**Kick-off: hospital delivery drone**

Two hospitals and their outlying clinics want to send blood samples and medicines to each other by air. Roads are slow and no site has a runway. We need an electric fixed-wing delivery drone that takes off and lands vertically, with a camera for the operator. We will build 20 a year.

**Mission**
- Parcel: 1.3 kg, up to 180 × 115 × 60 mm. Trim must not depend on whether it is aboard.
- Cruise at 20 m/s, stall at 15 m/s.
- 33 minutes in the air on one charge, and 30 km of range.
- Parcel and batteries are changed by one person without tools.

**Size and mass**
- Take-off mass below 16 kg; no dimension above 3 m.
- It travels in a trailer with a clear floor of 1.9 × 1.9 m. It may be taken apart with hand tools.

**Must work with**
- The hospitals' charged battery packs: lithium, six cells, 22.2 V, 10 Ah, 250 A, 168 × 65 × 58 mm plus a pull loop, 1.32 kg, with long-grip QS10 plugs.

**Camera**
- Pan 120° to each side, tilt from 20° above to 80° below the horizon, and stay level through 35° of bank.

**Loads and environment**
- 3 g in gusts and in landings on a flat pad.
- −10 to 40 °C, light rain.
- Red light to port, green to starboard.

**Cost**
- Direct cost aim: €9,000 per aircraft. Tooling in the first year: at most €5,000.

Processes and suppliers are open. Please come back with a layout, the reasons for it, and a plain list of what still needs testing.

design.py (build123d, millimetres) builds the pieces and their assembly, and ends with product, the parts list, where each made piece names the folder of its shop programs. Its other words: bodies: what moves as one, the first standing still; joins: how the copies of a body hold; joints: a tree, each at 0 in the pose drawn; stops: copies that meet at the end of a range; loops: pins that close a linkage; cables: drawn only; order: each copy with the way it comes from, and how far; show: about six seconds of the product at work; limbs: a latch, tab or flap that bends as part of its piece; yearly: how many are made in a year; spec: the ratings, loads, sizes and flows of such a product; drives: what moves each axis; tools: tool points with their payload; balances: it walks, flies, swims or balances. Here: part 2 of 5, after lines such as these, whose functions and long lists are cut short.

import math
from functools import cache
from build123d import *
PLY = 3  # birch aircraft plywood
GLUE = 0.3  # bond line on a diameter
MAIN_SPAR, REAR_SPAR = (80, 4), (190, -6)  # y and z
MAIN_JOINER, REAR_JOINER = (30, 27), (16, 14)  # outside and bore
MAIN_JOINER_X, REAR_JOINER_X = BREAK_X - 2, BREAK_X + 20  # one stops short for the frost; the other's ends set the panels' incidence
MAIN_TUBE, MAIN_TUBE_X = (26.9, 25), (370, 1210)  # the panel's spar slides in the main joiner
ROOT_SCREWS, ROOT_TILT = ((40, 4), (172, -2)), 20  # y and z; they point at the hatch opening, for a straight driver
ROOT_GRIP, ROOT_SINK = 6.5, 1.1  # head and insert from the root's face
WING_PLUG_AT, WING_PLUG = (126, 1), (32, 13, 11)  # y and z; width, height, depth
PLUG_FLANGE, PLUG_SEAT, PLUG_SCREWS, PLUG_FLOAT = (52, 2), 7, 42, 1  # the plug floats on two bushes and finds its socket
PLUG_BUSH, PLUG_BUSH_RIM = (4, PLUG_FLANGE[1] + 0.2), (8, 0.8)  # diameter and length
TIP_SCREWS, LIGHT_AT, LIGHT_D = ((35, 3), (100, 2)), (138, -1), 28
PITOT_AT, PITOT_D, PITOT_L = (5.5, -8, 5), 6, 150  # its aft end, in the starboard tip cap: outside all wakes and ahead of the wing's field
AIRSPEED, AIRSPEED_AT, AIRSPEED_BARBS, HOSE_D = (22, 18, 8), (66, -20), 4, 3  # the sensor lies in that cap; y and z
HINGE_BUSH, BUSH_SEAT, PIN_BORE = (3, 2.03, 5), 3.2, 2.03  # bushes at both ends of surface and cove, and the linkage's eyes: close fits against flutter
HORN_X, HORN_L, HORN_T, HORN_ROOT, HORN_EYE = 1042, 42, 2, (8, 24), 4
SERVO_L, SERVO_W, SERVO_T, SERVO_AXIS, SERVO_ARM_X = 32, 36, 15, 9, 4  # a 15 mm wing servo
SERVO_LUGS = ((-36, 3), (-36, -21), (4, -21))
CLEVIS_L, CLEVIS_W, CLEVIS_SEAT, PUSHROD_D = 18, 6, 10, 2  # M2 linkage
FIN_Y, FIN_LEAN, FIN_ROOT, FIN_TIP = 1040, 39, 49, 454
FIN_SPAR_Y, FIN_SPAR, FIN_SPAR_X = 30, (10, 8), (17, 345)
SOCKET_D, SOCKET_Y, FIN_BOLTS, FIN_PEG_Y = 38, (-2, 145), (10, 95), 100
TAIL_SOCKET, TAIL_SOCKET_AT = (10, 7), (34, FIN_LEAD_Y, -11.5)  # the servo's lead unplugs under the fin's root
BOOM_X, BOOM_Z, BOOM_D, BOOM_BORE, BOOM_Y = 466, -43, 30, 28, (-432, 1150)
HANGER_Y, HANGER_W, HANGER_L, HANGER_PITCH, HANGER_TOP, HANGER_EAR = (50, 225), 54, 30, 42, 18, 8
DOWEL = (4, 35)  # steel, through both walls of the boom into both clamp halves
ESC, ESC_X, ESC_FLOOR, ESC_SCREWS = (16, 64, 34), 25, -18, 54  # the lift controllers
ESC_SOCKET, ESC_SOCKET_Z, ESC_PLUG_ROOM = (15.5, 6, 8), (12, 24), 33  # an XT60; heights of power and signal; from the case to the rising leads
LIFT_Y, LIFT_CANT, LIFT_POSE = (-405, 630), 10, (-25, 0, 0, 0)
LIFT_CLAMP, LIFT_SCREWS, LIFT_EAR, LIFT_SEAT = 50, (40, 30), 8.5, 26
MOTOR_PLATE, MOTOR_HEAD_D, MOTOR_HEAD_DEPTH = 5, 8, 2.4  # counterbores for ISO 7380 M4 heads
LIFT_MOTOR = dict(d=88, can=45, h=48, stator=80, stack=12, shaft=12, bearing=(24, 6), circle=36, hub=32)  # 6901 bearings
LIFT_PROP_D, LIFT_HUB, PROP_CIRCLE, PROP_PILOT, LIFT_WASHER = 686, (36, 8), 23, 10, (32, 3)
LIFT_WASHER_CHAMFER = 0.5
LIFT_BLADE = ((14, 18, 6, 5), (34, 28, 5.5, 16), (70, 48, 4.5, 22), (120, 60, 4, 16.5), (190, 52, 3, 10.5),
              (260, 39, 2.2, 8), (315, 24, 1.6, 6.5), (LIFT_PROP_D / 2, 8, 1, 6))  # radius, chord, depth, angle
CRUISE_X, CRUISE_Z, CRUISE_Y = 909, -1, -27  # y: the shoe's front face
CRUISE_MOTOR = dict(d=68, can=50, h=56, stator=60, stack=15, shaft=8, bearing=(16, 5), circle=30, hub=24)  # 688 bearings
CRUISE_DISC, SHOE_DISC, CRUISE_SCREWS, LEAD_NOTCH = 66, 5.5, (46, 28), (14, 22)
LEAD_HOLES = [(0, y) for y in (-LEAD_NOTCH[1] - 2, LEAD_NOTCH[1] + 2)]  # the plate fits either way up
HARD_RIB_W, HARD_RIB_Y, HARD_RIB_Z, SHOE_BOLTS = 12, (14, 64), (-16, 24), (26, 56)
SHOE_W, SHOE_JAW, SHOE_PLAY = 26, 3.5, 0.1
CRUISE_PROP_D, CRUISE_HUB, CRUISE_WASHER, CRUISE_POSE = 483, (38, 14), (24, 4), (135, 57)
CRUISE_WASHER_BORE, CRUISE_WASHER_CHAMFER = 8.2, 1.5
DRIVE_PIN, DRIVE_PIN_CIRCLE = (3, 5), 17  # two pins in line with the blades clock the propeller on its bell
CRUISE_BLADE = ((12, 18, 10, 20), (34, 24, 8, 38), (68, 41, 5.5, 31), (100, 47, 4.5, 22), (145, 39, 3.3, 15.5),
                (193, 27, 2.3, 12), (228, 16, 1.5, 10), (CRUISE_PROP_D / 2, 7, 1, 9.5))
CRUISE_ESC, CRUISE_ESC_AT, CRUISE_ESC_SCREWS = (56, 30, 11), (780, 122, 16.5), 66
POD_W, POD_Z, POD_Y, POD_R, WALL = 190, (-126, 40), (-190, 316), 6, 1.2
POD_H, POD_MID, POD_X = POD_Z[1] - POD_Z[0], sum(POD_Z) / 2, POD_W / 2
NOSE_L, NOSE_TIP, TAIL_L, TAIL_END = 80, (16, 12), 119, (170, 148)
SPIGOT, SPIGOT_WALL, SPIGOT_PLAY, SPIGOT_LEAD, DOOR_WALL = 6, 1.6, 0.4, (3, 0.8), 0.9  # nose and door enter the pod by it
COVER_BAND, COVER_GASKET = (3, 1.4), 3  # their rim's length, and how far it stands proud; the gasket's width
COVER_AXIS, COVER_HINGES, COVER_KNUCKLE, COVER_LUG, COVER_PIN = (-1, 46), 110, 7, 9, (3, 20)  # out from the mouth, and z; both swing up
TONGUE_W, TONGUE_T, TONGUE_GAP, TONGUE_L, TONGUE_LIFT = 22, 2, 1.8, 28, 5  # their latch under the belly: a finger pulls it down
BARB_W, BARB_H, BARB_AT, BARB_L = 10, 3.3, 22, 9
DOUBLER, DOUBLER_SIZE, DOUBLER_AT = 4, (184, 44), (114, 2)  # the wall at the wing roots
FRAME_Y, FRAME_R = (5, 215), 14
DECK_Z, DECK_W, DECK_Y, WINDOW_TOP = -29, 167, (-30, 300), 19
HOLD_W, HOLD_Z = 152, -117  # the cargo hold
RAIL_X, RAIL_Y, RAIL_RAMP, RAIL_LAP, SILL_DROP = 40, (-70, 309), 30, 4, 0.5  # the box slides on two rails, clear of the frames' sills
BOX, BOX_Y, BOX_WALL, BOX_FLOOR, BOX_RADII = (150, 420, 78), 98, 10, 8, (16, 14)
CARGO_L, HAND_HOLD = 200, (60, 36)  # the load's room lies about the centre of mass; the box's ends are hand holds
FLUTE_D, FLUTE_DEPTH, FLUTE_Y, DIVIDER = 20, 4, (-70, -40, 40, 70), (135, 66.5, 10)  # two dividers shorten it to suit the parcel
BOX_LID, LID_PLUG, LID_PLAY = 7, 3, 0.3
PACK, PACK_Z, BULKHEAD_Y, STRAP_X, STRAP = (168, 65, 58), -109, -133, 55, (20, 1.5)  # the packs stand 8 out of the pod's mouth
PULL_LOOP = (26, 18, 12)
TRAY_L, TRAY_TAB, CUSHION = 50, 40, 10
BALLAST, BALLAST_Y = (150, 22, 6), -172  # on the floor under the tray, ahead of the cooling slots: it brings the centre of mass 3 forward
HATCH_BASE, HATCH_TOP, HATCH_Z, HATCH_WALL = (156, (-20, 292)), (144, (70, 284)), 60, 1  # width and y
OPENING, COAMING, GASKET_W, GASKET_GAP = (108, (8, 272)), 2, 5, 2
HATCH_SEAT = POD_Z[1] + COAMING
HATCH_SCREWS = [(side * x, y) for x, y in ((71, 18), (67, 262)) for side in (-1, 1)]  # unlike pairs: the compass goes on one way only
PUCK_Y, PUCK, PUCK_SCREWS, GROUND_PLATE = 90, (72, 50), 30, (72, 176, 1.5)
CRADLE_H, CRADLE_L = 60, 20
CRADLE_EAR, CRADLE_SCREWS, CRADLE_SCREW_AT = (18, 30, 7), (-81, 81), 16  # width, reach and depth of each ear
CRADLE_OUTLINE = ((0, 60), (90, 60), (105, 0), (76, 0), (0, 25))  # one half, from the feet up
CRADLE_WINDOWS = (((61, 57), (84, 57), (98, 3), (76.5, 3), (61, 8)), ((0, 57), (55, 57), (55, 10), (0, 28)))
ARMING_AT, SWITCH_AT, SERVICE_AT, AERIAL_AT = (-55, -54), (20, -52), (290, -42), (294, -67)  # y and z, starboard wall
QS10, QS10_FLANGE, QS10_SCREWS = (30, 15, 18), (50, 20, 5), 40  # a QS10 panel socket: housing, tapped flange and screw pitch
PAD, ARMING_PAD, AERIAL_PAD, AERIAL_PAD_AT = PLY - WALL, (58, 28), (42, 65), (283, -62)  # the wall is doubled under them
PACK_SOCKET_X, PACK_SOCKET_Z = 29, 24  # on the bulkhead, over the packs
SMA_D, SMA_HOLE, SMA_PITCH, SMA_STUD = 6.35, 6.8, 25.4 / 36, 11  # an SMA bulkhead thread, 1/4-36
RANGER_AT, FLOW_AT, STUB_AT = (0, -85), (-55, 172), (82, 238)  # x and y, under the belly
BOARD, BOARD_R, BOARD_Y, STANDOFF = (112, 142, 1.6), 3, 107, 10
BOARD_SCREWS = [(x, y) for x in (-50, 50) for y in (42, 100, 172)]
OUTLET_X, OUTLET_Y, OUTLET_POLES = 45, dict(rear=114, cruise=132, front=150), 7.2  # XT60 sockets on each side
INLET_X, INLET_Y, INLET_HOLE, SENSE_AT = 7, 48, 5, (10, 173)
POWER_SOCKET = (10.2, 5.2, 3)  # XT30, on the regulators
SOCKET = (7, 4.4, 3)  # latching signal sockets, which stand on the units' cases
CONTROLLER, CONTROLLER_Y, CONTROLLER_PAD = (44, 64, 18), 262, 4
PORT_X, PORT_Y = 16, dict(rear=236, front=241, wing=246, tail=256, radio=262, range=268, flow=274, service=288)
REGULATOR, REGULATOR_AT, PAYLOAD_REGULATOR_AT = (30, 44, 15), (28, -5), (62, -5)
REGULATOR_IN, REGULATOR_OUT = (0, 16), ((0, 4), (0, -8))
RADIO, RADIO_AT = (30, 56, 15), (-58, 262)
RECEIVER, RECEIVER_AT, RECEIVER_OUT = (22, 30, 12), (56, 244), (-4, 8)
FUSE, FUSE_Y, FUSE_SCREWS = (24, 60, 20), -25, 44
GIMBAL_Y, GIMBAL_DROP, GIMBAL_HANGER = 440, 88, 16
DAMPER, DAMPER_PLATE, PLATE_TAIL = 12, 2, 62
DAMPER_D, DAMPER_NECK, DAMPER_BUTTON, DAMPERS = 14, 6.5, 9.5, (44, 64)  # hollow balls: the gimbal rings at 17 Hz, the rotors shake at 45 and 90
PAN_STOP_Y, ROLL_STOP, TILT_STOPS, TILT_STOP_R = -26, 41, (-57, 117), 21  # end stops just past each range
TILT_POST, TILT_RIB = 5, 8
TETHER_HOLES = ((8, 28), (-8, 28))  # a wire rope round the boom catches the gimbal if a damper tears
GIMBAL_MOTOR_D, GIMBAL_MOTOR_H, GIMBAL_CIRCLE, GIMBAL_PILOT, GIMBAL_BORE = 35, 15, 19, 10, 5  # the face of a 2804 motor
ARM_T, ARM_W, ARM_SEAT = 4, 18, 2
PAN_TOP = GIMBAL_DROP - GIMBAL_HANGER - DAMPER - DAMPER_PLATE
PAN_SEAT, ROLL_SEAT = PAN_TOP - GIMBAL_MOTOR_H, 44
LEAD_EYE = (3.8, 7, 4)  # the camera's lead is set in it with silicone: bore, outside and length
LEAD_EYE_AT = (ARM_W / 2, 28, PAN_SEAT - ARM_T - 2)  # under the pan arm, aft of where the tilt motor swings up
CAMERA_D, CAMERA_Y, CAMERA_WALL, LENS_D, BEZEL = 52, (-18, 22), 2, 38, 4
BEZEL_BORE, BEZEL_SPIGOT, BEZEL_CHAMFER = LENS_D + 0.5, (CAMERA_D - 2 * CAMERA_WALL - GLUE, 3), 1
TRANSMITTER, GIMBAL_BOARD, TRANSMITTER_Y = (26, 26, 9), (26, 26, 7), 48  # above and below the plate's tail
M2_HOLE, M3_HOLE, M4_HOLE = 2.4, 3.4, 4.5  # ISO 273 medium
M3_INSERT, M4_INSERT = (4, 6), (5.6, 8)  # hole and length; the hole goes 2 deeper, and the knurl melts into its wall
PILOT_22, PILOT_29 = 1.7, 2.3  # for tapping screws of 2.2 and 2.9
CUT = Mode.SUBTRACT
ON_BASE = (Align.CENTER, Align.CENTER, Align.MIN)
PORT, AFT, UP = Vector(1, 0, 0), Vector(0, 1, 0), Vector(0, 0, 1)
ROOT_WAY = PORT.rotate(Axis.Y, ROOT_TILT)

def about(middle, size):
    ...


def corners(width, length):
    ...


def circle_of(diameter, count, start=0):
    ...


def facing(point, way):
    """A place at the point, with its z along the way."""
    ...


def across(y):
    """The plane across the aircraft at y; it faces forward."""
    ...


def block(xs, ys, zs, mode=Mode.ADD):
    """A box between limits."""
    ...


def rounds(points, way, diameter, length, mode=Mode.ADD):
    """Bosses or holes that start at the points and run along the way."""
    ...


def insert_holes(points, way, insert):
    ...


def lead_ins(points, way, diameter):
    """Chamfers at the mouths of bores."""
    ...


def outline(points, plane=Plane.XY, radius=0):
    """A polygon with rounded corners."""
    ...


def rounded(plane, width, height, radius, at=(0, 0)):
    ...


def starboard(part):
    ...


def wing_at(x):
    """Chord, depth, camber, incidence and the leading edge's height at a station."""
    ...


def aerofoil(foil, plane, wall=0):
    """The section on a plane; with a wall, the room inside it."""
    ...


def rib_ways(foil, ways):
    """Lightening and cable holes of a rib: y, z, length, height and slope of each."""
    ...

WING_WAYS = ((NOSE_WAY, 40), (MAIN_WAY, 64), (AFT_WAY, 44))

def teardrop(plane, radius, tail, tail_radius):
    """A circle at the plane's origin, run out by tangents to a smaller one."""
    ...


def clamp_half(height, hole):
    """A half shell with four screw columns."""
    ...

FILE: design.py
@cache
def make_boom_plug():
    with BuildPart() as plug:
        with BuildSketch(Plane.XZ):
            with BuildLine():
                r, spigot = BOOM_D / 2, (BOOM_BORE - GLUE) / 2
                Polyline((spigot - 1.5, 0), (spigot - 1.5, -12), (spigot - 0.5, -12), (spigot, -11), (spigot, 0), (r, 0))
                RadiusArc((r, 0), (0, r), -r)
                Line((0, r), (0, spigot - 1.5))
                RadiusArc((0, spigot - 1.5), (spigot - 1.5, 0), spigot - 1.5)
            make_face()
        revolve(axis=Axis.Z)
    return plug.part


# ---------------------------------------------------------------- motor plates and washers

def motor_holes(motor):
    """The motor's pilot, and four counterbored holes; the motor lies on z = 0."""
    holes = circle_of(motor["circle"], 4, motor_start(motor))
    rounds([(0, 0, 0)], UP, motor["bearing"][0], MOTOR_PLATE, CUT)
    rounds(holes, UP, M4_HOLE, MOTOR_PLATE, CUT)
    rounds([(x, y, MOTOR_PLATE) for x, y in holes], -UP, MOTOR_HEAD_D, MOTOR_HEAD_DEPTH, CUT)


def motor_start(motor):
    """The lift motor's screws stand as a cross, the cruise motor's on the diagonals."""
    return 0 if motor is LIFT_MOTOR else 45


@cache
def make_lift_plate():
    with BuildPart() as plate:
        with BuildSketch():
            RectangleRounded(LIFT_CLAMP, LIFT_CLAMP, 8)
        extrude(amount=MOTOR_PLATE)
        motor_holes(LIFT_MOTOR)
        rounds(corners(*LIFT_SCREWS), UP, 3, MOTOR_PLATE, CUT)  # tapped M3
    return plate.part


@cache
def make_cruise_plate():
    with BuildPart() as plate:
        Cylinder(CRUISE_DISC / 2, MOTOR_PLATE, align=ON_BASE)
        motor_holes(CRUISE_MOTOR)
        rounds(corners(*CRUISE_SCREWS), UP, 3, MOTOR_PLATE, CUT)  # tapped M3
        rounds(LEAD_HOLES, UP, LEAD_NOTCH[0], MOTOR_PLATE, CUT)
    return plate.part


@cache
def make_cruise_shoe():
    low, high = HARD_RIB_Z[0] - SHOE_PLAY, HARD_RIB_Z[1] + SHOE_PLAY
    back, face = HARD_RIB_Y[1], CRUISE_Y + SHOE_DISC
    with BuildPart() as shoe:
        extrude(outline(((face, low - SHOE_JAW), (back, low - SHOE_JAW), (back, high + SHOE_JAW), (face, high + SHOE_JAW)),
                        Plane.YZ.offset(-SHOE_W / 2)), SHOE_W, dir=PORT)
        fillet(shoe.edges().filter_by(Axis.Z).group_by(Axis.Y)[-1], 9)
        rounds([(0, CRUISE_Y, CRUISE_Z)], AFT, CRUISE_DISC, SHOE_DISC)
        chord, depth, *rest = wing_at(CRUISE_X - SHOE_W)  # the leading edge, with play
        extrude(aerofoil((chord, depth + 0.004, *rest), Plane((-SHOE_W, -0.6, 0), AFT, PORT)), 2 * SHOE_W, dir=PORT, mode=CUT)
        block(about(0, HARD_RIB_W + 0.6), (HARD_RIB_Y[0] - 0.3, back), (low, high), CUT)
        block(about(0, SHOE_W), (SHOE_BOLTS[0] + 8, back), (low, high), CUT)
        extrude(rounded(Plane.YZ.offset(-SHOE_W), 15, 34, 5, (face + 9.5, 4)), 2 * SHOE_W, dir=PORT, mode=CUT)  # lightening
        rounds([(0, CRUISE_Y, CRUISE_Z)], -AFT, CRUISE_MOTOR["bearing"][0] - 0.3, 2)  # pilot for the motor plate
        rounds([(x, CRUISE_Y, CRUISE_Z + z) for x, z in corners(*CRUISE_SCREWS)], AFT, M3_HOLE, SHOE_DISC, CUT)
        rounds([(0, CRUISE_Y, CRUISE_Z - LEAD_NOTCH[1] - 4)], AFT, LEAD_NOTCH[0] - 2, SHOE_DISC, CUT)
        block(about(0, LEAD_NOTCH[0] - 2), (CRUISE_Y, face), (CRUISE_Z - CRUISE_DISC, CRUISE_Z - LEAD_NOTCH[1] - 4), CUT)
        rounds([(0, y, low - SHOE_JAW) for y in SHOE_BOLTS], UP, M4_HOLE, 60, CUT)
    return shoe.part


@cache
def make_lift_washer():
    with BuildPart() as washer:
        Cylinder(LIFT_WASHER[0] / 2, LIFT_WASHER[1], align=ON_BASE)
        chamfer(washer.edges().sort_by(Axis.Z)[-1], LIFT_WASHER_CHAMFER)
        rounds([(0, 0, 0)], UP, PROP_PILOT, LIFT_WASHER[1], CUT)
        rounds(circle_of(PROP_CIRCLE, 4, 45), UP, M3_HOLE, LIFT_WASHER[1], CUT)
    return washer.part


@cache
def make_cruise_washer():
    with BuildPart() as washer:
        Cylinder(CRUISE_WASHER[0] / 2, CRUISE_WASHER[1], align=ON_BASE)
        chamfer(washer.edges().sort_by(Axis.Z)[-1], CRUISE_WASHER_CHAMFER)
        rounds([(0, 0, 0)], UP, CRUISE_WASHER_BORE, CRUISE_WASHER[1], CUT)
    return washer.part


# ---------------------------------------------------------------- pod

def pod_section(y, inset=0, size=(POD_W, POD_H), radius=POD_R):
    return rounded(across(y), size[0] - 2 * inset, size[1] - 2 * inset, max(radius - inset, 1), (0, POD_MID))


def opening(z, margin=0):
    """The outline of the opening under the hatch."""
    width, (front, back) = OPENING
    return rounded(Plane.XY.offset(z), width + 2 * margin, back - front + 2 * margin, 12 + margin, (0, (front + back) / 2))


def side_profile(points, mouth, out, xs, mode=Mode.ADD):
    """A prism across the aircraft; its points are given outward from a mouth of the pod, and by their z."""
    extrude(outline(points, Plane((xs[0], mouth, 0), out, out.cross(UP))), xs[1] - xs[0], dir=PORT, mode=mode)


def cover_axis(mouth, out, x):
    return x, mouth + out.Y * COVER_AXIS[0], COVER_AXIS[1]


def cover_mounts(mouth, out):
    """On the pod: the two forks of a cover's hinge, and the barb for its latch."""
    (u, z), (belly, roof), (pin, length) = COVER_AXIS, POD_Z, COVER_PIN
    for x in about(0, COVER_HINGES):
        side_profile(((u - 9, roof), (u - 0.5, roof), (u, z), (u - 2.4, z + 2.4)), mouth, out, about(x, length))
        rounds([cover_axis(mouth, out, x - length / 2)], PORT, COVER_KNUCKLE, length)
        block(about(x, COVER_LUG + 0.6), about(mouth, 24), (roof, z + COVER_KNUCKLE), CUT)
        rounds([cover_axis(mouth, out, x - length / 2)], PORT, pin + 0.2, length, CUT)
    side_profile(((BARB_L - BARB_AT, belly), (-BARB_AT, belly), (-BARB_AT, belly - BARB_H), (1.5 - BARB_AT, belly - BARB_H)), mouth, out, about(0, BARB_W))


def socket_cut_out(place):
    """The opening and screw holes for a QS10 socket, in a panel as thick as the plywood."""
    with Locations(place):
        block(about(0, QS10[0] + 0.6), about(0, QS10[1] + 0.6), (-PLY, 0), CUT)
        rounds([(x, 0, 0) for x in about(0, QS10_SCREWS)], -UP, M3_HOLE, PLY, CUT)


def on_wall(at, pad=0):
    """A place on the starboard wall, with its z outward."""
    return Plane((-POD_X - pad, *at), AFT, -PORT).location


MOUTHS = ((POD_Y[0], -AFT), (POD_Y[1], AFT))  # of nose and door, and the way out of each
RIM_BACK = GASKET_GAP + COVER_BAND[0]  # from the mouth
CRADLE_SCREW_Y = (FRAME_Y[0] + CRADLE_SCREW_AT, FRAME_Y[1] - CRADLE_SCREW_AT)
INNER_X, FLOOR_Z, ROOF_Z = POD_X - WALL, POD_Z[0] + WALL, POD_Z[1] - WALL
SPIGOT_BORE = WALL + SPIGOT_PLAY + SPIGOT_WALL  # from the pod's outside


@cache
def make_pod_body():
    length = POD_Y[1] - POD_Y[0]
    with BuildPart() as stops:  # the bulkhead stops on them, the frames' rounder corners pass them
        extrude(pod_section(BULKHEAD_Y + PLY), 6, dir=AFT)
        extrude(pod_section(BULKHEAD_Y + PLY, WALL, radius=FRAME_R), 6, dir=AFT, mode=CUT)
    with BuildPart() as room:
        extrude(pod_section(POD_Y[0], WALL), length, dir=AFT)
        add(stops.part, mode=CUT)
        for frame, y in zip(FRAME_Y, CRADLE_SCREW_Y):  # blocks lead the cradle's ears into the side walls; the frames stop on their ribs
            inward = math.copysign(1, y - frame)
            for x in CRADLE_SCREWS:
                to_wall = (math.copysign(HOLD_W / 2 + 1, x), math.copysign(POD_X, x))
                block(about(x, 3), (frame + inward * PLY / 2, y), (POD_Z[0], HOLD_Z), CUT)
                block(to_wall, (y - inward * 4, frame + inward * CRADLE_EAR[1]), (POD_Z[0], HOLD_Z + 3), CUT)
    with BuildPart() as pod:
        extrude(pod_section(POD_Y[0]), length, dir=AFT)
        add(room.part, mode=CUT)
        for side in (PORT, -PORT):  # wing roots
            x = side.X * POD_X
            extrude(rounded(Plane.YZ.offset(x), *DOUBLER_SIZE, 6, DOUBLER_AT), DOUBLER, dir=-side)
            for at, tube in ((MAIN_SPAR, MAIN_JOINER), (REAR_SPAR, REAR_JOINER)):
                rounds([(x, *at)], -side, tube[0] + 7, 11)
                rounds([(x, *at)], -side, tube[0] + GLUE, 11, CUT)
                lead_ins([(x, *at)], -side, tube[0] + GLUE)
            way = Vector(side.X * ROOT_WAY.X, 0, ROOT_WAY.Z)
            seats = [Vector(x, *at) - way * ROOT_GRIP for at in ROOT_SCREWS]
            rounds(seats, way, 11, ROOT_GRIP - 2.1)
            rounds(seats, way, M4_HOLE, ROOT_GRIP + 2, CUT)
            with BuildSketch(Plane.YZ.offset(x)):
                for y, z, wide, high, slope in rib_ways(wing_at(POD_X), WING_WAYS[1:]):
                    with Locations((y, z)):
                        SlotOverall(wide - 4, high, rotation=slope)
            extrude(amount=DOUBLER, dir=-side, mode=CUT)
        extrude(opening(POD_Z[1], GASKET_W + 2), COAMING, dir=UP)  # stiffens the gasket's seat and keeps rain out
        extrude(opening(ROOF_Z), WALL + COAMING, dir=UP, mode=CUT)
        rounds([(x, y, HATCH_SEAT) for x, y in HATCH_SCREWS], -UP, 9, 9.5)
        insert_holes([(x, y, HATCH_SEAT) for x, y in HATCH_SCREWS], -UP, M3_INSERT)
        rounds([(x, y, POD_Z[0]) for x in CRADLE_SCREWS for y in CRADLE_SCREW_Y], UP, PILOT_29, 10.5, CUT)
        for mouth, out in MOUTHS:
            cover_mounts(mouth, out)
        for size, at in ((ARMING_PAD, ARMING_AT), (AERIAL_PAD, AERIAL_PAD_AT)):
            extrude(rounded(Plane.YZ.offset(-POD_X), *size, 6, at), PAD, dir=-PORT)
        rounds([(-POD_X, *SERVICE_AT)], -PORT, 24, 16)  # guard round the service socket
        rounds([(-POD_X - PAD, *SERVICE_AT)], -PORT, 20, 16, CUT)
        rounds([(-INNER_X, *at) for at in (SERVICE_AT, SWITCH_AT)], -PORT, 8.4, PLY, CUT)
        rounds([(-INNER_X, *AERIAL_AT)], -PORT, SMA_HOLE, PLY, CUT)
        socket_cut_out(on_wall(ARMING_AT, PAD))
        rounds([(*at, POD_Z[0]) for at in (RANGER_AT, FLOW_AT, STUB_AT)], UP, SMA_HOLE, WALL, CUT)
        with BuildSketch(Plane.XY.offset(POD_Z[0])):  # cooling air enters under the packs, and condensation drains
            with Locations((0, POD_Y[0] + 42)), GridLocations(16, 0, 6, 1):
                SlotOverall(24, 4, rotation=90)
        extrude(amount=WALL, mode=CUT)
    return pod.part


def cover_rim(mouth, out):
    """On nose or door: the band that carries the gasket, the tapered spigot, both hinge lugs and the latch's tongue."""
    (u, z), (belly, roof), (lead, taper) = COVER_AXIS, POD_Z, SPIGOT_LEAD
    top, under = belly - TONGUE_GAP, belly - TONGUE_GAP - TONGUE_T
    extrude(pod_section(mouth + out.Y * GASKET_GAP, -COVER_BAND[1]), COVER_BAND[0], dir=out)
    loft([pod_section(mouth + out.Y * at, WALL + SPIGOT_PLAY + inset) for at, inset in ((GASKET_GAP, 0), (lead - SPIGOT, 0), (-SPIGOT, taper))], ruled=True)
    for x in about(0, COVER_HINGES):
        side_profile(((u, z - 3), (GASKET_GAP, roof + 2), (GASKET_GAP, roof - 7), (10, roof - 7), (10, roof), (u + 2.1, z + 2.7)), mouth, out, about(x, COVER_LUG))
        rounds([cover_axis(mouth, out, x - COVER_LUG / 2)], PORT, COVER_KNUCKLE, COVER_LUG)
        rounds([cover_axis(mouth, out, x - COVER_LUG / 2)], PORT, COVER_PIN[0] + 0.3, COVER_LUG, CUT)
    side_profile(((RIM_BACK, belly), (GASKET_GAP, belly), (GASKET_GAP, top), (-TONGUE_L, top), (-TONGUE_L - 6, top - 4), (-TONGUE_L - 5, under - 3.6),
                  (0.6 - TONGUE_L, under), (RIM_BACK, under)), mouth, out, about(0, TONGUE_W))
    block(about(0, BARB_W + 1), (mouth - out.Y * (BARB_AT + 0.2), mouth - out.Y * (BARB_AT - BARB_L - 4)), (top, under), CUT)
    extrude(pod_section(mouth - out.Y * SPIGOT, SPIGOT_BORE), SPIGOT + RIM_BACK, dir=out, mode=CUT)


@cache
def make_nose():
    y = POD_Y[0]
    with BuildPart() as nose:
        loft([pod_section(y - RIM_BACK), pod_section(y - NOSE_L, size=NOSE_TIP, radius=5)], ruled=True)
        fillet(nose.faces().sort_by(Axis.Y)[0].edges(), 3)
        cover_rim(*MOUTHS[0])
        loft([pod_section(y - RIM_BACK, 1.8), pod_section(y - NOSE_L + 3, size=NOSE_TIP, radius=4)], ruled=True, mode=CUT)
    return nose.part


@cache
def make_tail_door():
    y = POD_Y[1]
    with BuildPart() as room:
        loft([pod_section(y + RIM_BACK, DOOR_WALL), pod_section(y + TAIL_L - DOOR_WALL, DOOR_WALL - 0.1, TAIL_END, 14)], ruled=True)
        fillet(room.faces().sort_by(Axis.Y)[-1].edges(), 2.2)
    with BuildPart() as door:
        loft([pod_section(y + RIM_BACK), pod_section(y + TAIL_L, size=TAIL_END, radius=14)], ruled=True)
        fillet(door.faces().sort_by(Axis.Y)[-1].edges(), 3)
        cover_rim(*MOUTHS[1])
        add(room.part, mode=CUT)
        block(about(0, POD_W - 6), (BOX_Y + BOX[1] / 2 + 0.3, y + RIM_BACK), about(HOLD_Z + BOX[2] / 3, 2))  # keeps the cargo box home
        with BuildSketch(across(y + TAIL_L)):  # air outlet
            with Locations((0, POD_MID + 35)), GridLocations(0, 10, 1, 4):
                SlotOverall(80, 4)
        extrude(amount=3, mode=CUT)
    return door.part


@cache
def make_cover_gasket():
    width, height, radius = POD_W + 2 * COVER_BAND[1], POD_H + 2 * COVER_BAND[1], POD_R + COVER_BAND[1]
    with BuildPart() as gasket:
        with BuildSketch():
            RectangleRounded(width, height, radius)
            RectangleRounded(width - 2 * COVER_GASKET, height - 2 * COVER_GASKET, radius - COVER_GASKET, mode=CUT)
        extrude(amount=1.5 * GASKET_GAP)  # its free thickness; the pod's edge squeezes it by a third
    return gasket.part


def hatch_section(z, size, inset=0):
    width, (front, back) = size
    return rounded(Plane.XY.offset(z), width - 2 * inset, back - front - 2 * inset, 8 - min(inset, 2), (0, (front + back) / 2))


@cache
def make_hatch():
    roof, flange, skirt = HATCH_SEAT, HATCH_SEAT + GASKET_GAP, COAMING + GASKET_GAP - 0.3
    screws = [(x, y, roof) for x, y in HATCH_SCREWS]
    puck = [(x, PUCK_Y + y, HATCH_Z) for x, y in corners(PUCK_SCREWS, PUCK_SCREWS)]
    with BuildPart() as room:
        loft([hatch_section(flange + HATCH_WALL, (HATCH_BASE[0], (HATCH_BASE[1][0] + 8, HATCH_BASE[1][1])), HATCH_WALL + 0.2),
              hatch_section(HATCH_Z - HATCH_WALL, HATCH_TOP, HATCH_WALL)], ruled=True)
        rounds(screws, UP, 10, HATCH_Z, CUT)
        rounds(puck, -UP, 9, 2, CUT)
    with BuildPart() as hatch:
        loft([hatch_section(flange + HATCH_WALL, HATCH_BASE), hatch_section(HATCH_Z, HATCH_TOP)], ruled=True)
        extrude(hatch_section(flange + HATCH_WALL, HATCH_BASE), skirt + HATCH_WALL, dir=-UP)
        extrude(hatch_section(flange, HATCH_BASE, HATCH_WALL), skirt, dir=-UP, mode=CUT)
        add(room.part, mode=CUT)
        extrude(opening(flange), HATCH_WALL, dir=UP, mode=CUT)
        rounds(screws, UP, 9, GASKET_GAP)  # feet that limit the gasket's squeeze
        for x, y in HATCH_SCREWS:  # slots take up the scatter of two long prints
            extrude(rounded(Plane.XY.offset(roof), M3_HOLE + 0.2, M3_HOLE + 1.4, M3_HOLE / 2, (x, y)), 3, dir=UP, mode=CUT)
        rounds([(x, y, z + 3) for x, y, z in screws], UP, 7.4, HATCH_Z, CUT)
        rounds(puck, -UP, M3_HOLE, 2, CUT)
        rounds([(0, PUCK_Y, HATCH_Z)], -UP, 10, HATCH_WALL, CUT)
    return hatch.part


@cache
def make_hatch_gasket():
    with BuildPart() as gasket:
        with BuildSketch():
            add(opening(0, 1 + GASKET_W))
            add(opening(0, 1), mode=CUT)
        extrude(amount=1.5 * GASKET_GAP)  # its free thickness; the hatch squeezes it by a third
    return gasket.part


@cache
def make_antenna_plate():
    width, length, thickness = GROUND_PLATE
    with BuildPart() as plate:
        with BuildSketch():
            with Locations((0, (length - width) / 2 + 12)):
                RectangleRounded(width, length, 8)
            Circle(width / 2)
            Circle(5, mode=CUT)
            with Locations(*corners(PUCK_SCREWS, PUCK_SCREWS)):
                Circle(M3_HOLE / 2, mode=CUT)
        extrude(amount=thickness)
    return plate.part


def frame_blank(radius=FRAME_R):
    """A plywood frame's outline, with the airframe's z as its y."""
    return rounded(Plane.XY, 2 * INNER_X - GLUE, ROOF_Z - FLOOR_Z - GLUE, radius, (0, POD_MID))


@cache
def make_pod_frame():
    with BuildPart() as frame:
        with BuildSketch():
            add(frame_blank())
            with Locations((0, HOLD_Z - SILL_DROP)):
                RectangleRounded(HOLD_W, DECK_Z - HOLD_Z + 6, 1, align=(Align.CENTER, Align.MIN), mode=CUT)
            with Locations(*[(x, HOLD_Z) for x in about(0, 2 * RAIL_X)]):  # halving joints for the rails
                Rectangle(PLY + GLUE, 2 * (HOLD_Z - FLOOR_Z - RAIL_LAP) + GLUE, mode=CUT)
            with Locations((0, (DECK_Z + WINDOW_TOP) / 2)):
                Rectangle(DECK_W + 1, WINDOW_TOP - DECK_Z, mode=CUT)
            with Locations(*[(x, ROOF_Z) for x, _ in HATCH_SCREWS[2:]]):  # passes the hatch's bosses
                RectangleRounded(12, 19, 2, mode=CUT)
        extrude(amount=PLY)
    return frame.part


@cache
def make_cargo_rail():
    """Stands on the pod's floor, with the airframe's y as its x; its ramp lifts the box in."""
    (front, back), height = RAIL_Y, HOLD_Z - FLOOR_Z
    with BuildPart() as rail:
        with BuildSketch():
            Polygon((front, 0), (back, 0), (back, 0.6), (back - RAIL_RAMP, height), (front, height), align=None)
            with Locations(*[(y, 0) for y in FRAME_Y]):
                Rectangle(PLY + 1, 2 * RAIL_LAP, mode=CUT)
        extrude(amount=PLY)
    return rail.part


@cache
def make_battery_bulkhead():
    top = PACK_Z + 2 * PACK[2]
    with BuildPart() as bulkhead:
        with BuildSketch():
            add(frame_blank(POD_R - WALL))
            with Locations(*[(x, z) for x in about(0, 2 * STRAP_X) for z in (PACK_Z - PLY - 1.5, top + 1.5)]):
                RectangleRounded(STRAP[0] + 2, 3, 1, mode=CUT)
            with Locations((0, PACK_Z - PLY / 2)):
                Rectangle(TRAY_TAB + GLUE, PLY + GLUE, mode=CUT)
            with Locations((0, PACK_SOCKET_Z)), GridLocations(144, 0, 2, 1):  # cooling air
                SlotOverall(28, 14, mode=CUT)
            with Locations((0, PACK_Z + PACK[2])), GridLocations(0, 54, 1, 2):
                RectangleRounded(72, 42, 10, mode=CUT)
        extrude(amount=PLY)
        for x in about(0, 2 * PACK_SOCKET_X):
            socket_cut_out(Pos(x, PACK_SOCKET_Z, PLY))
    return bulkhead.part


@cache
def make_battery_tray():
    with BuildPart() as tray:
        with BuildSketch():
            with Locations((0, -TRAY_L / 2)):
                RectangleRounded(2 * INNER_X - GLUE, TRAY_L, 2)
                RectangleRounded(66, 22, 8, mode=CUT)
            Rectangle(TRAY_TAB, 2 * (BOX_Y - BOX[1] / 2 - 0.3 - BULKHEAD_Y))  # passes the bulkhead and stops the cargo box
        extrude(amount=PLY)
    return tray.part


@cache
def make_ballast():
    with BuildPart() as ballast:
        with BuildSketch():
            RectangleRounded(*BALLAST[:2], 2)
        extrude(amount=BALLAST[2])
    return ballast.part


@cache
def make_battery_cushion():
    with BuildPart() as cushion:
        with BuildSketch():
            RectangleRounded(TRAY_L - 5, 2 * PACK[2] - 10, 8)
        extrude(amount=CUSHION)
    return cushion.part


DECK_WINDOWS = ((0, 71, 140, 42), (0, 136, 140, 56), (0, 201, 140, 42), (-62, 4, 28, 54))  # x, y, width and length, between the standoffs and units


@cache
def make_avionics_deck():
    with BuildPart() as deck:
        with BuildSketch():
            with Locations((0, sum(DECK_Y) / 2)):
                RectangleRounded(DECK_W, DECK_Y[1] - DECK_Y[0], 6)
            with Locations((0, FUSE_Y)):
                RectangleRounded(FUSE[0] + 16, FUSE[1] + 4, 6)
                with GridLocations(0, FUSE_SCREWS, 1, 2):
                    Circle(M3_HOLE / 2, mode=CUT)
            with Locations(*BOARD_SCREWS):
                Circle(M3_HOLE / 2, mode=CUT)
            for x, y, width, length in DECK_WINDOWS:
                with Locations((x, y)):
                    RectangleRounded(width, length, 10, mode=CUT)
        extrude(amount=PLY)
    return deck.part


@cache
def make_controller_pad():
    with BuildPart() as pad:
        with BuildSketch():
            RectangleRounded(*CONTROLLER[:2], 4)
            RectangleRounded(CONTROLLER[0] - 20, CONTROLLER[1] - 20, 4, mode=CUT)
        extrude(amount=CONTROLLER_PAD)
    return pad.part


@cache
def make_cradle():
    width, reach, depth = CRADLE_EAR
    with BuildPart() as cradle:
        with BuildSketch(Plane.XZ):
            add(outline(CRADLE_OUTLINE[::-1]))
            for window in CRADLE_WINDOWS:
                add(outline(window[::-1]), mode=CUT)
            mirror(about=Plane.YZ)
        extrude(amount=CRADLE_L / 2, both=True)
        for x in CRADLE_SCREWS:
            side = ((-CRADLE_L / 2, 0), (-CRADLE_L / 2, -3), (0, -depth), (CRADLE_SCREW_AT + 4, -depth), (reach, -3), (reach, 0))
            extrude(outline(side, Plane((x - width / 2, 0, CRADLE_H), AFT, PORT)), width, dir=PORT)
        rounds([(x, CRADLE_SCREW_AT, CRADLE_H) for x in CRADLE_SCREWS], -UP, M3_HOLE, depth, CUT)
    return cradle.part


BOX_END_L = (BOX[1] - CARGO_L) / 2 - 2 * BOX_WALL
BOX_POCKETS = ((0, CARGO_L), *[(y, BOX_END_L) for y in about(0, CARGO_L + 2 * BOX_WALL + BOX_END_L)])  # y and length
FLUTES = [(x, y) for x in about(0, BOX[0] - 2 * BOX_WALL + 2 * FLUTE_DEPTH - FLUTE_D) for y in FLUTE_Y]


@cache
def make_cargo_box():
    width, length, height = BOX
    with BuildPart() as box:
        extrude(rounded(Plane.XY, width, length, BOX_RADII[0]), height, dir=UP)
        for y, pocket in BOX_POCKETS:
            extrude(rounded(Plane.XY.offset(height), width - 2 * BOX_WALL, pocket, BOX_RADII[1], (0, y)), height - BOX_FLOOR, dir=-UP, mode=CUT)
        rounds([(x, y, BOX_FLOOR) for x, y in FLUTES], UP, FLUTE_D, height, CUT)
        for y in about(0, length):
            block(about(0, HAND_HOLD[0]), about(y, 4 * BOX_WALL), (height - HAND_HOLD[1], height), CUT)
    return box.part


@cache
def make_cargo_divider():
    with BuildPart() as divider:
        Box(*DIVIDER, align=(Align.CENTER, Align.MIN, Align.MIN))
    return divider.part


@cache
def make_cargo_lid():
    width, length = BOX[0], CARGO_L + 2 * BOX_WALL
    rebate = 2 * (BOX_WALL + LID_PLAY)
    with BuildPart() as lid:
        extrude(rounded(Plane.XY, width, length, BOX_RADII[0]), BOX_LID, dir=UP)
        extrude(rounded(Plane.XY, width - rebate, length - rebate, BOX_RADII[1] - LID_PLAY), LID_PLUG, dir=-UP)
    return lid.part


@cache
def make_power_board():
    with BuildPart() as board:
        with BuildSketch():
            RectangleRounded(*BOARD[:2], BOARD_R)
            with Locations(*[(x, y - BOARD_Y) for x, y in BOARD_SCREWS]):
                Circle(3.2 / 2, mode=CUT)
            with Locations(*[(x, INLET_Y - BOARD_Y) for x in (-INLET_X, INLET_X)]):  # the battery's leads
                Circle(INLET_HOLE / 2, mode=CUT)
        extrude(amount=BOARD[2])
    return board.part


# ---------------------------------------------------------------- gimbal

GIMBAL_SCREWS = circle_of(GIMBAL_CIRCLE, 3, 30)
PAN_FACE = Plane((0, 0, PAN_TOP), PORT, -UP)  # each motor's stator face, with z toward its rotor
ROLL_FACE = Plane((0, ROLL_SEAT + GIMBAL_MOTOR_H, 0), PORT, -AFT)
TILT_FACE = Plane((CAMERA_D / 2 + GIMBAL_MOTOR_H, 0, 0), -AFT, -PORT)


def motor_flange(face, on_rotor, depth=ARM_T):
    """Pilot bore and three counterbored holes in what is screwed to a gimbal motor."""
    z, way = (GIMBAL_MOTOR_H, UP) if on_rotor else (0, -UP)
    with Locations(face.location):
        rounds([(0, 0, z)], way, GIMBAL_PILOT + 0.3, depth, CUT)
        rounds([(x, y, z) for x, y in GIMBAL_SCREWS], way, M2_HOLE, depth, CUT)
        rounds([(x, y, z + way.Z * ARM_SEAT) for x, y in GIMBAL_SCREWS], way, 4.4, depth, CUT)


@cache
def make_gimbal_hanger():
    with BuildPart() as hanger:
        add(clamp_half(GIMBAL_HANGER, M3_INSERT[0]))
        for x in about(0, DAMPERS[0]):
            extrude(rounded(Plane.XY.offset(-GIMBAL_HANGER), DAMPER_D, DAMPERS[1] + DAMPER_D, 6, (x, 0)), DAMPER_PLATE, dir=UP)
        rounds([(x, y, -GIMBAL_HANGER) for x, y in corners(*DAMPERS)], UP, DAMPER_NECK, DAMPER_PLATE, CUT)
    return hanger.part


@cache
def make_damper_plate():
    with BuildPart() as plate:
        with BuildSketch():
            Circle(GIMBAL_MOTOR_D / 2)
            with Locations((0, (PLATE_TAIL - DAMPERS[1] / 2) / 2)):
                RectangleRounded(TRANSMITTER[0], PLATE_TAIL + DAMPERS[1] / 2, 3)
            with GridLocations(0, DAMPERS[1], 1, 2):
                SlotCenterToCenter(DAMPERS[0], DAMPER_D - 2)
            Circle((GIMBAL_PILOT + 0.3) / 2, mode=CUT)
            with Locations(*corners(*DAMPERS)):
                Circle(DAMPER_NECK / 2, mode=CUT)
            with Locations((0, PAN_STOP_Y)):
                Circle(M3_HOLE / 2, mode=CUT)
            with Locations(*[(x, -y) for x, y in GIMBAL_SCREWS], *TETHER_HOLES):
                Circle(M2_HOLE / 2, mode=CUT)
        extrude(amount=DAMPER_PLATE)
    return plate.part


@cache
def make_pan_arm():
    leg, swing = ROLL_SEAT + GIMBAL_MOTOR_H, math.radians(ROLL_STOP)
    with BuildPart() as arm:
        with BuildSketch(Plane.YZ) as side:
            Polygon((0, PAN_SEAT), (0, PAN_SEAT - ARM_T), (leg, PAN_SEAT - ARM_T), (leg, 0), (leg + ARM_T, 0), (leg + ARM_T, PAN_SEAT), align=None)
            fillet(side.vertices().sort_by_distance((leg, PAN_SEAT - ARM_T, 0))[0], 10)
            fillet(side.vertices().sort_by_distance((leg + ARM_T, PAN_SEAT, 0))[0], 12)
        extrude(amount=ARM_W / 2, both=True)
        rounds([(0, 0, PAN_SEAT)], -UP, GIMBAL_MOTOR_D, ARM_T)
        rounds([(0, leg, 0)], AFT, GIMBAL_MOTOR_D, ARM_T)
        block(about(0, ARM_W), about(-PAN_STOP_Y - 2.5, 9), (PAN_SEAT, PAN_TOP - STANDOFF + 3.5))  # meets the pan stop
        stop_y = (ROLL_SEAT - ARM_T, ROLL_SEAT)
        block(about(0, ARM_W), stop_y, (ARM_W / 2 * (1 + math.sin(swing)) / math.cos(swing), PAN_SEAT))  # the roll arm meets its corners
        rounds([(0, stop_y[0], PAN_SEAT - ARM_T - 4)], AFT, 8, ARM_T, CUT)  # for the lead
        rounds([LEAD_EYE_AT], -PORT, LEAD_EYE[1], LEAD_EYE[2])
        rounds([LEAD_EYE_AT], -PORT, LEAD_EYE[0], LEAD_EYE[2], CUT)
        lead_ins([LEAD_EYE_AT], -PORT, LEAD_EYE[0])
        motor_flange(PAN_FACE, True)
        motor_flange(ROLL_FACE, False)
    return arm.part


@cache
def make_roll_arm():
    leg, inner = CAMERA_D / 2 + GIMBAL_MOTOR_H, ROLL_SEAT - ARM_T
    with BuildPart() as arm:
        with BuildSketch() as plan:
            Polygon((-CAMERA_D / 2, ROLL_SEAT), (-CAMERA_D / 2, inner), (leg, inner), (leg, 0), (leg + ARM_T, 0), (leg + ARM_T, ROLL_SEAT), align=None)
            fillet(plan.vertices().sort_by_distance((leg, inner, 0))[0], 10)
            fillet(plan.vertices().sort_by_distance((leg + ARM_T, ROLL_SEAT, 0))[0], 12)
        extrude(amount=ARM_W / 2, both=True)
        rounds([(0, ROLL_SEAT, 0)], -AFT, GIMBAL_MOTOR_D, ARM_T)
        rounds([(leg, 0, 0)], PORT, GIMBAL_MOTOR_D, ARM_T)
        block((CAMERA_D / 2 + 1, leg), (TILT_STOP_R - 2.5, TILT_STOP_R + 2.5), about(0, TILT_RIB))  # the camera's posts meet it
        motor_flange(ROLL_FACE, True)
        motor_flange(TILT_FACE, False)
    return arm.part


CAMERA_SCREWS = [(x, CAMERA_Y[1], 0) for x in (-9, 9)]

@cache
def make_camera_housing():
    front, back = CAMERA_Y
    with BuildPart() as housing:
        rounds([(0, front, 0)], AFT, CAMERA_D, back - front)
        fillet(housing.edges().sort_by(Axis.Y)[-1], 3)
        rounds([(CAMERA_D / 2, 0, 0)], -PORT, 28, 8)
        for stop in TILT_STOPS:
            turn = stop + math.copysign(math.degrees(math.asin((TILT_RIB + TILT_POST) / 2 / TILT_STOP_R)), stop)
            rounds([PORT * (CAMERA_D / 2 + 4) + AFT.rotate(Axis.X, -turn) * TILT_STOP_R], -PORT, TILT_POST, 20)
        rounds([(0, front, 0)], AFT, CAMERA_D - 2 * CAMERA_WALL, back - front - CAMERA_WALL, CUT)
        rounds([(CAMERA_D / 2, 0, 0)], -PORT, 26, ARM_T)
        motor_flange(TILT_FACE, True)
        with Locations(TILT_FACE.location):  # the key reaches the tilt screws through the far wall
            rounds([(x, y, CAMERA_D / 2 + GIMBAL_MOTOR_H) for x, y in GIMBAL_SCREWS], UP, 4.4, CAMERA_D / 2, CUT)
        rounds(CAMERA_SCREWS, -AFT, M2_HOLE, CAMERA_WALL, CUT)
    return housing.part


@cache
def make_camera_bezel():
    outer, bore, spigot_r, end = CAMERA_D / 2, BEZEL_BORE / 2, BEZEL_SPIGOT[0] / 2, -BEZEL_SPIGOT[1]
    with BuildPart() as bezel:
        with BuildSketch(Plane.XZ):
            Polygon((bore, end), (spigot_r - 0.5, end), (spigot_r, end + 0.5), (spigot_r, 0), (outer, 0), (outer, BEZEL - BEZEL_CHAMFER),
                    (outer - BEZEL_CHAMFER, BEZEL), (bore, BEZEL), align=None)
        revolve(axis=Axis.Z)
    return bezel.part


# ---------------------------------------------------------------- bought units

def tube(sizes, length):
    with BuildPart() as stock:
        Cylinder(sizes[0] / 2, length, align=ON_BASE)
        Cylinder(sizes[1] / 2, length, align=ON_BASE, mode=CUT)
        chamfer(stock.edges().filter_by(GeomType.CIRCLE).sort_by(SortBy.RADIUS)[-2:], 0.3)
    return stock.part


def make_main_joiner():
    return tube(MAIN_JOINER, 2 * MAIN_JOINER_X)


def make_rear_joiner():
    return tube(REAR_JOINER, 2 * REAR_JOINER_X)


@cache
def make_main_spar():
    return tube(MAIN_TUBE, MAIN_TUBE_X[1] - MAIN_TUBE_X[0])


@cache
def make_fin_spar():
    return tube(FIN_SPAR, FIN_SPAR_X[1] - FIN_SPAR_X[0])


@cache
def make_boom_port():
    with BuildPart() as boom:
        rounds([(0, BOOM_Y[0], 0)], AFT, BOOM_D, BOOM_Y[1] - BOOM_Y[0])
        rounds([(0, BOOM_Y[0], 0)], AFT, BOOM_BORE, BOOM_Y[1] - BOOM_Y[0], CUT)
        rounds([(0, HANGER_Y[0], -BOOM_D)], UP, DOWEL[0] + 0.1, 2 * BOOM_D, CUT)
        with Locations(Rot(0, -LIFT_CANT, 0)):
            rounds([(0, y, -BOOM_D) for y in LIFT_Y], UP, DOWEL[0] + 0.1, 2 * BOOM_D, CUT)
        with Locations(Rot(0, -FIN_LEAN, 0)):
            rounds([(0, FIN_Y + y, -BOOM_D) for y in FIN_BOLTS], UP, 3.2, 2 * BOOM_D, CUT)
    return boom.part


def make_boom_starboard():
    return starboard(make_boom_port())


@cache
def make_tail_socket():
    with BuildPart() as socket:
        rounds([(0, 0, 0)], -UP, *TAIL_SOCKET)
        Cylinder(TAIL_SOCKET[0] / 2 + 1.5, 1.5, align=ON_BASE)
        Cylinder(4, 8, align=ON_BASE)
    return socket.part


MOTOR_FOOT = 7  # thickness of an outrunner's base, and the depth of its threads


def bearing_seats(motor):
    return 2, motor["can"] - 4 - motor["bearing"][1]


def motor_base(motor):
    bore, top = motor["bearing"][0], motor["can"] - 4
    with BuildPart() as base:
        Cylinder(motor["d"] / 2 - 0.5, MOTOR_FOOT, align=ON_BASE)
        chamfer(base.edges().sort_by(Axis.Z)[0], 2)
        rounds(circle_of(0.75 * motor["d"], 8, 22.5), UP, 0.13 * motor["d"], MOTOR_FOOT, CUT)  # cooling
        Cylinder(bore / 2 + 2.5, top, align=ON_BASE)  # bearing tube
        rounds([(0, 0, 0)], -UP, bore - 0.05, 2)  # pilot
        rounds([(0, 0, -2)], UP, bore - 3, top + 2, CUT)
        rounds([(0, 0, z) for z in bearing_seats(motor)], UP, *motor["bearing"], CUT)
        rounds(circle_of(motor["circle"], 4, motor_start(motor)), UP, 4, MOTOR_FOOT, CUT)
    return base.part


def motor_stator(motor):
    middle, radius = (MOTOR_FOOT + motor["can"] - 3) / 2, motor["stator"] / 2
    with BuildPart() as stator:
        with Locations((0, 0, middle)):
            Cylinder(radius, motor["stack"])  # laminations
            Cylinder(radius - 2, motor["stack"] + 12)  # windings
            Cylinder(motor["bearing"][0] / 2 + 2.5, motor["can"], mode=CUT)
            with PolarLocations(0.85 * radius, 12):
                Box(0.5 * radius, 2, motor["can"], mode=CUT)
    return stator.part


def motor_bearing(motor):
    with BuildPart() as bearing:
        Cylinder(motor["bearing"][0] / 2, motor["bearing"][1], align=ON_BASE)
        Cylinder(motor["shaft"] / 2 + 0.02, motor["bearing"][1], align=ON_BASE, mode=CUT)
    return bearing.part


def motor_bell(motor):
    can, skirt = motor["can"], MOTOR_FOOT + 1
    with BuildPart() as bell:
        rounds([(0, 0, skirt)], UP, motor["d"], can - skirt)
        chamfer(bell.edges().sort_by(Axis.Z)[-1], 1.5)
        rounds([(0, 0, skirt)], UP, motor["stator"] + 0.8, can - skirt - 3, CUT)  # inside the magnets
        rounds([(x, y, can - 3) for x, y in circle_of((motor["hub"] + motor["stator"]) / 2, 6)], UP, 0.22 * motor["stator"], 3, CUT)
        rounds([(0, 0, can - 3.5)], UP, motor["hub"], motor["h"] - can + 3.5)
        rounds([(0, 0, 0)], UP, motor["shaft"], can)
        rounds([(0, 0, 0.9)], UP, motor["shaft"] + 3, 1)  # circlip
        if motor is LIFT_MOTOR:
            rounds([(0, 0, motor["h"])], UP, PROP_PILOT - 0.05, 5)
            rounds([(x, y, motor["h"]) for x, y in circle_of(PROP_CIRCLE, 4, 45)], -UP, 3, 6, CUT)
        else:
            rounds([(0, 0, motor["h"])], UP, 8, 30)  # M8
            rounds([(x, y, motor["h"]) for x, y in circle_of(DRIVE_PIN_CIRCLE, 2)], UP, *DRIVE_PIN)
    return bell.part


@cache
def make_lift_motor_base():
    return motor_base(LIFT_MOTOR)


@cache
def make_lift_motor_stator():
    return motor_stator(LIFT_MOTOR)


@cache
def make_lift_motor_bearing():
    return motor_bearing(LIFT_MOTOR)


@cache
def make_lift_motor_bell():
    return motor_bell(LIFT_MOTOR)


@cache
def make_cruise_motor_base():
    return motor_base(CRUISE_MOTOR)


@cache
def make_cruise_motor_stator():
    return motor_stator(CRUISE_MOTOR)


@cache
def make_cruise_motor_bearing():
    return motor_bearing(CRUISE_MOTOR)


@cache
def make_cruise_motor_bell():
    return motor_bell(CRUISE_MOTOR)


def propeller(rows, hub, bore, screws=()):
    """Two blades that pull along +z when they turn anticlockwise about it."""
    with BuildPart() as blade:
        faces = []
        for radius, chord, depth, angle in rows:
            trailing = -AFT.rotate(Axis.X, angle)
            edge = Vector(radius, 0, hub[1] / 2) - trailing * (0.3 * chord + 0.2 * rows[0][1])
            faces.append(aerofoil((chord, (depth - 0.5) / chord, 0.02, 0, 0), Plane(edge, trailing, -PORT)))
        loft(faces, ruled=True)
    with BuildPart() as prop:
        Cylinder(hub[0] / 2, hub[1], align=ON_BASE)
        with PolarLocations(0, 2):
            add(blade.part)
        Cylinder(bore / 2, hub[1], align=ON_BASE, mode=CUT)
        if screws:
            rounds(screws, UP, 3.2, hub[1], CUT)
    return prop.part


@cache
def make_lift_propeller_ccw():
    return propeller(LIFT_BLADE, LIFT_HUB, PROP_PILOT, circle_of(PROP_CIRCLE, 4, 45))


@cache
def make_lift_propeller_cw():
    return starboard(make_lift_propeller_ccw())


@cache
def make_cruise_propeller():
    return propeller(CRUISE_BLADE, CRUISE_HUB, 8.1, circle_of(DRIVE_PIN_CIRCLE, 2))


@cache
def make_lift_controller():
    with BuildPart() as case:
        extrude(rounded(Plane.XY, *ESC[:2], 2), ESC[2], dir=UP)
        with Locations((0, 0, ESC[2] / 2)), GridLocations(ESC[0], 6, 2, 9):  # cooling fins
            Box(5, 3, ESC[2] - 14, mode=CUT)
        rounds([(0, y, 0) for y in about(0, ESC_SCREWS)], UP, 3, 6, CUT)
        for (width, length, height), z in zip((ESC_SOCKET, (SOCKET[0], SOCKET[2], SOCKET[1])), ESC_SOCKET_Z):
            mouth = ESC[1] / 2 + length
            block(about(0, width), (ESC[1] / 2 - 2, mouth), about(z, height))
            block(about(0, 2), (ESC[1] / 2 + 1, mouth), (z + height / 2 - 0.6, z + height / 2), CUT)  # key
    return case.part


@cache
def make_cruise_controller():
    length, width, depth = CRUISE_ESC
    with BuildPart() as case:
        extrude(rounded(Plane.XY, length, width, 2), depth, dir=-UP)
        extrude(rounded(Plane.XY, CRUISE_ESC_SCREWS + 10, width + 3, 3), 2, dir=UP)
        with Locations((0, 0, 2)), GridLocations(5, 0, 11, 1):
            Box(1.5, width, 2.5, align=ON_BASE)
        rounds([(x, 0, 0) for x in about(0, CRUISE_ESC_SCREWS)], UP, 3.2, 2, CUT)
    return case.part


@cache
def make_servo_case():
    with BuildPart() as case:
        block((-SERVO_L, 0), (SERVO_AXIS - SERVO_W, SERVO_AXIS), about(0, SERVO_T))
        fillet(case.edges().filter_by(Axis.X), 1.5)
        for x, y in SERVO_LUGS:
            extrude(rounded(Plane.XY.offset(-1), 12, 7, 3, (x - math.copysign(2, x), y)), 2, dir=UP)
        rounds([(x, y, -1) for x, y in SERVO_LUGS], UP, M2_HOLE, 2, CUT)
        rounds([(0, 0, 0)], -PORT, 6.05, 6, CUT)
    return case.part


@cache
def make_servo_arm():
    with BuildPart() as arm:
        extrude(teardrop(Plane.YZ.offset(SERVO_ARM_X - HORN_T / 2), 5, (0, -HORN_L), HORN_EYE - 1), HORN_T, dir=PORT)
        rounds([(0.2, 0, 0)], PORT, 10, SERVO_ARM_X)
        rounds([(-5.8, 0, 0)], PORT, 6, 12.5)  # 25-tooth output and its screw
        rounds([(0, 0, -HORN_L)], PORT, PIN_BORE, 2 * SERVO_ARM_X, CUT)
    return arm.part


@cache
def make_clevis():
    with BuildPart() as clevis:
        extrude(rounded(Plane.YZ.offset(-CLEVIS_W / 2), 14, 6, 2.5, (4, 0)), CLEVIS_W, dir=PORT)
        rounds([(0, CLEVIS_L, 0)], -AFT, 5, 9)
        block(about(0, HORN_T + 0.3), (-4, 8), (-4, 4), CUT)
        rounds([(-CLEVIS_W, 0, 0)], PORT, PIN_BORE, 2 * CLEVIS_W, CUT)
        rounds([(0, CLEVIS_L, 0)], -AFT, PUSHROD_D, CLEVIS_L - CLEVIS_SEAT + 1, CUT)
    return clevis.part


def wing_connector(pins):
    width, height, depth = WING_PLUG
    with BuildPart() as connector:
        extrude(rounded(Plane.XY, width, height, 2), depth, dir=-UP)
        contacts = [(y - WING_PLUG_AT[0], 0, 0) for y in about(OUTLET_Y["cruise"], OUTLET_POLES)]  # off centre, which keys the pair
        if pins:
            rounds(contacts, UP, 3.5, 5)
            with Locations(*[(x, y, 5) for x, y, _ in contacts]):  # pointed: they lead the signal contacts in
                Cone(1.75, 0.5, 2.5, align=ON_BASE)
            extrude(rounded(Plane.XY.offset(-PLUG_SEAT), PLUG_FLANGE[0], height, 2), PLUG_FLANGE[1], dir=UP)
            rounds([(x, 0, -depth) for x in about(0, PLUG_SCREWS)], UP, PLUG_BUSH[0] + 2 * PLUG_FLOAT, depth, CUT)
        else:
            rounds(contacts, -UP, 3.8, 8.5, CUT)
            with Locations(*[facing(at, -UP) for at in contacts]):  # funnels
                Cone(3.1, 1.8, 2, align=ON_BASE, mode=CUT)
    return connector.part


@cache
def make_wing_socket():
    return wing_connector(False)


@cache
def make_wing_plug():
    return wing_connector(True)


@cache
def make_plug_bush():
    with BuildPart() as bush:
        rounds([(0, 0, 0)], UP, *PLUG_BUSH)
        rounds([(0, 0, PLUG_BUSH[1])], UP, *PLUG_BUSH_RIM)
        rounds([(0, 0, 0)], UP, M2_HOLE, PLUG_BUSH[1] + PLUG_BUSH_RIM[1], CUT)
    return bush.part


@cache
def make_tip_light():
    with BuildPart() as light:
        Cylinder(LIGHT_D / 2, 16, align=ON_BASE)
        fillet(light.edges().sort_by(Axis.Z)[-1], 11)
        rounds([(0, 0, 0)], -UP, 10, 6)
    return light.part


@cache
def make_cable_tie():
    with BuildPart() as tie:
        extrude(teardrop(across(1.8), BOOM_D / 2 + 1.2, (0, 6.4), 13.9), 3.6, dir=-AFT)
        block(about(0, 6.4), about(0, 6.2), (-BOOM_D / 2 - 0.6, -BOOM_D / 2 - 5.2))
        extrude(teardrop(across(4), BOOM_D / 2, (0, 6.4), 12.7), 8, dir=-AFT, mode=CUT)
    return tie.part


def boxed(sizes, sockets, radius=2, socket=SOCKET):
    """A unit in its case, with its sockets on top."""
    lid = sizes[2] - socket[2]
    with BuildPart() as case:
        extrude(rounded(Plane.XY, *sizes[:2], radius), lid, dir=UP)
        chamfer(case.faces().sort_by(Axis.Z)[-1].edges(), 0.8)
        for x, y in sockets:
            block(about(x, socket[0]), about(y, socket[1]), (lid, sizes[2]))
            block(about(x, 2), (y + socket[1] / 2 - 0.6, y + socket[1] / 2), (lid + 1, sizes[2]), CUT)  # key
    return case.part


@cache
def make_battery_pack():
    with BuildPart() as pack:
        Box(*PACK, align=ON_BASE)
        fillet(pack.edges(), 3)
        width, reach, height = PULL_LOOP
        with BuildSketch(Plane.XY.offset((PACK[2] - height) / 2)), Locations((0, -PACK[1] / 2)):
            RectangleRounded(width, 2 * reach, 8)
            RectangleRounded(width - 3, 2 * reach - 3, 6.5, mode=CUT)
        extrude(amount=height)
    return pack.part


@cache
def make_battery_strap():
    length, height = PACK[1] + PLY, 2 * PACK[2] + PLY
    with BuildPart() as strap:
        extrude(rounded(Plane.YZ.offset(-STRAP[0] / 2), length + 2 * STRAP[1], height + 2 * STRAP[1], STRAP[1]), STRAP[0], dir=PORT)
        block(about(0, STRAP[0]), about(0, length), about(0, height), CUT)
        block(about(0, STRAP[0] + 4), (-length / 2 - 0.5, -length / 2 - 4), about(0, 12))  # buckle
    return strap.part


CONTROLLER_PORTS = [*[(x, y) for x in (-PORT_X, PORT_X) for y in PORT_Y.values()],
                    *[(x, PORT_Y["rear"]) for x in about(0, PORT_X)], (0, PORT_Y["wing"])]


def make_flight_controller():
    return boxed(CONTROLLER, [(x, y - CONTROLLER_Y) for x, y in CONTROLLER_PORTS], 4)


@cache
def make_regulator():
    return boxed(REGULATOR, (REGULATOR_IN, *REGULATOR_OUT), socket=POWER_SOCKET)


def make_data_radio():
    return boxed(RADIO, [(0, 0)])


def make_control_receiver():
    return boxed(RECEIVER, [RECEIVER_OUT])


def make_gimbal_driver():
    with BuildPart() as driver:
        extrude(rounded(Plane.XY, *GIMBAL_BOARD[:2], 2), GIMBAL_BOARD[2], dir=-UP)
        block(about(0, SOCKET[0]), (-GIMBAL_BOARD[1] / 2 - SOCKET[2], 0), about(-GIMBAL_BOARD[2] / 2, SOCKET[1]))
        block((-GIMBAL_BOARD[0] / 2 - POWER_SOCKET[2], 0), about(0, POWER_SOCKET[0]), about(-GIMBAL_BOARD[2] / 2, POWER_SOCKET[1]))
    return driver.part


def make_airspeed_sensor():
    length, width, height = AIRSPEED
    with BuildPart() as sensor:
        extrude(rounded(Plane.XY, length, width, 2), height, dir=UP)
        block((0, length / 2 + SOCKET[2]), about(0, SOCKET[0]), about(height / 2, SOCKET[1]))
        rounds([(-length / 2, y, height / 2) for y in about(0, AIRSPEED_BARBS)], -PORT, 2.2, 4)  # barbs for total and static pressure
    return sensor.part


def make_main_fuse():
    width, length, height = FUSE
    with BuildPart() as holder:
        extrude(rounded(Plane.XY, width, length, 4), height, dir=UP)
        chamfer(holder.faces().sort_by(Axis.Z)[-1].edges(), 2)
        rounds([(0, y, 0) for y in about(0, FUSE_SCREWS)], UP, 3, 6, CUT)
    return holder.part


def make_satellite_antenna():
    with BuildPart() as puck:
        Cylinder(PUCK[0] / 2, PUCK[1], align=ON_BASE)
        fillet(puck.edges().sort_by(Axis.Z)[-1], 4)
        rounds(corners(PUCK_SCREWS, PUCK_SCREWS), UP, 3, 7, CUT)
    return puck.part


def make_rangefinder():
    with BuildPart() as ranger:
        loft([rounded(Plane.XY, 30, 34, 6), rounded(Plane.XY.offset(28), 18, 30, 6)], ruled=True)
        rounds([(0, y, 28) for y in about(0, 14)], -UP, 11, 2, CUT)  # sender and receiver lenses
    return ranger.part


def make_flow_sensor():
    with BuildPart() as sensor:
        extrude(rounded(Plane.XY, 28, 28, 4), 16, dir=UP)
        rounds([(0, 0, 16)], UP, 12, 4)
    return sensor.part


def make_pitot_tube():
    with BuildPart() as pitot:
        Cylinder(PITOT_D / 2, PITOT_L, align=ON_BASE)
        fillet(pitot.edges().sort_by(Axis.Z)[-1], 1.8)
        Cylinder(0.75, PITOT_L, align=ON_BASE, mode=CUT)
        for x, y in circle_of(PITOT_D, 4):  # static ports, which open into its outer passage
            rounds([(x, y, PITOT_L - 5 * PITOT_D)], (-x, -y, 0), 0.8, 1, CUT)
    return pitot.part


AERIAL_BASE, AERIAL_BEND, SMA_DEPTH = 68, 57, 9
SWITCH_STUD, SERVICE_STUD = 8, 15


def make_blade_antenna():
    blade = UP.rotate(Axis.Y, AERIAL_BEND)
    with BuildPart() as antenna:
        Cylinder(8, AERIAL_BASE, align=ON_BASE)
        rounds([(0, 0, 0)], UP, SMA_D, SMA_DEPTH, CUT)
        with Locations(Location((0, 0, AERIAL_BASE), (0, AERIAL_BEND, 0))):
            rounds([(0, -9, 0)], AFT, 20, 18)  # knuckle
            extrude(rounded(Plane((0, 0, AERIAL_BASE), PORT.rotate(Axis.Y, AERIAL_BEND), blade), 18, 22, 7), 110, dir=blade)
    return antenna.part


def make_stub_antenna():
    with BuildPart() as antenna:
        Cylinder(6, 40, align=ON_BASE)
        fillet(antenna.edges().sort_by(Axis.Z)[-1], 3)
        rounds([(0, 0, 0)], UP, SMA_D, SMA_DEPTH, CUT)
    return antenna.part
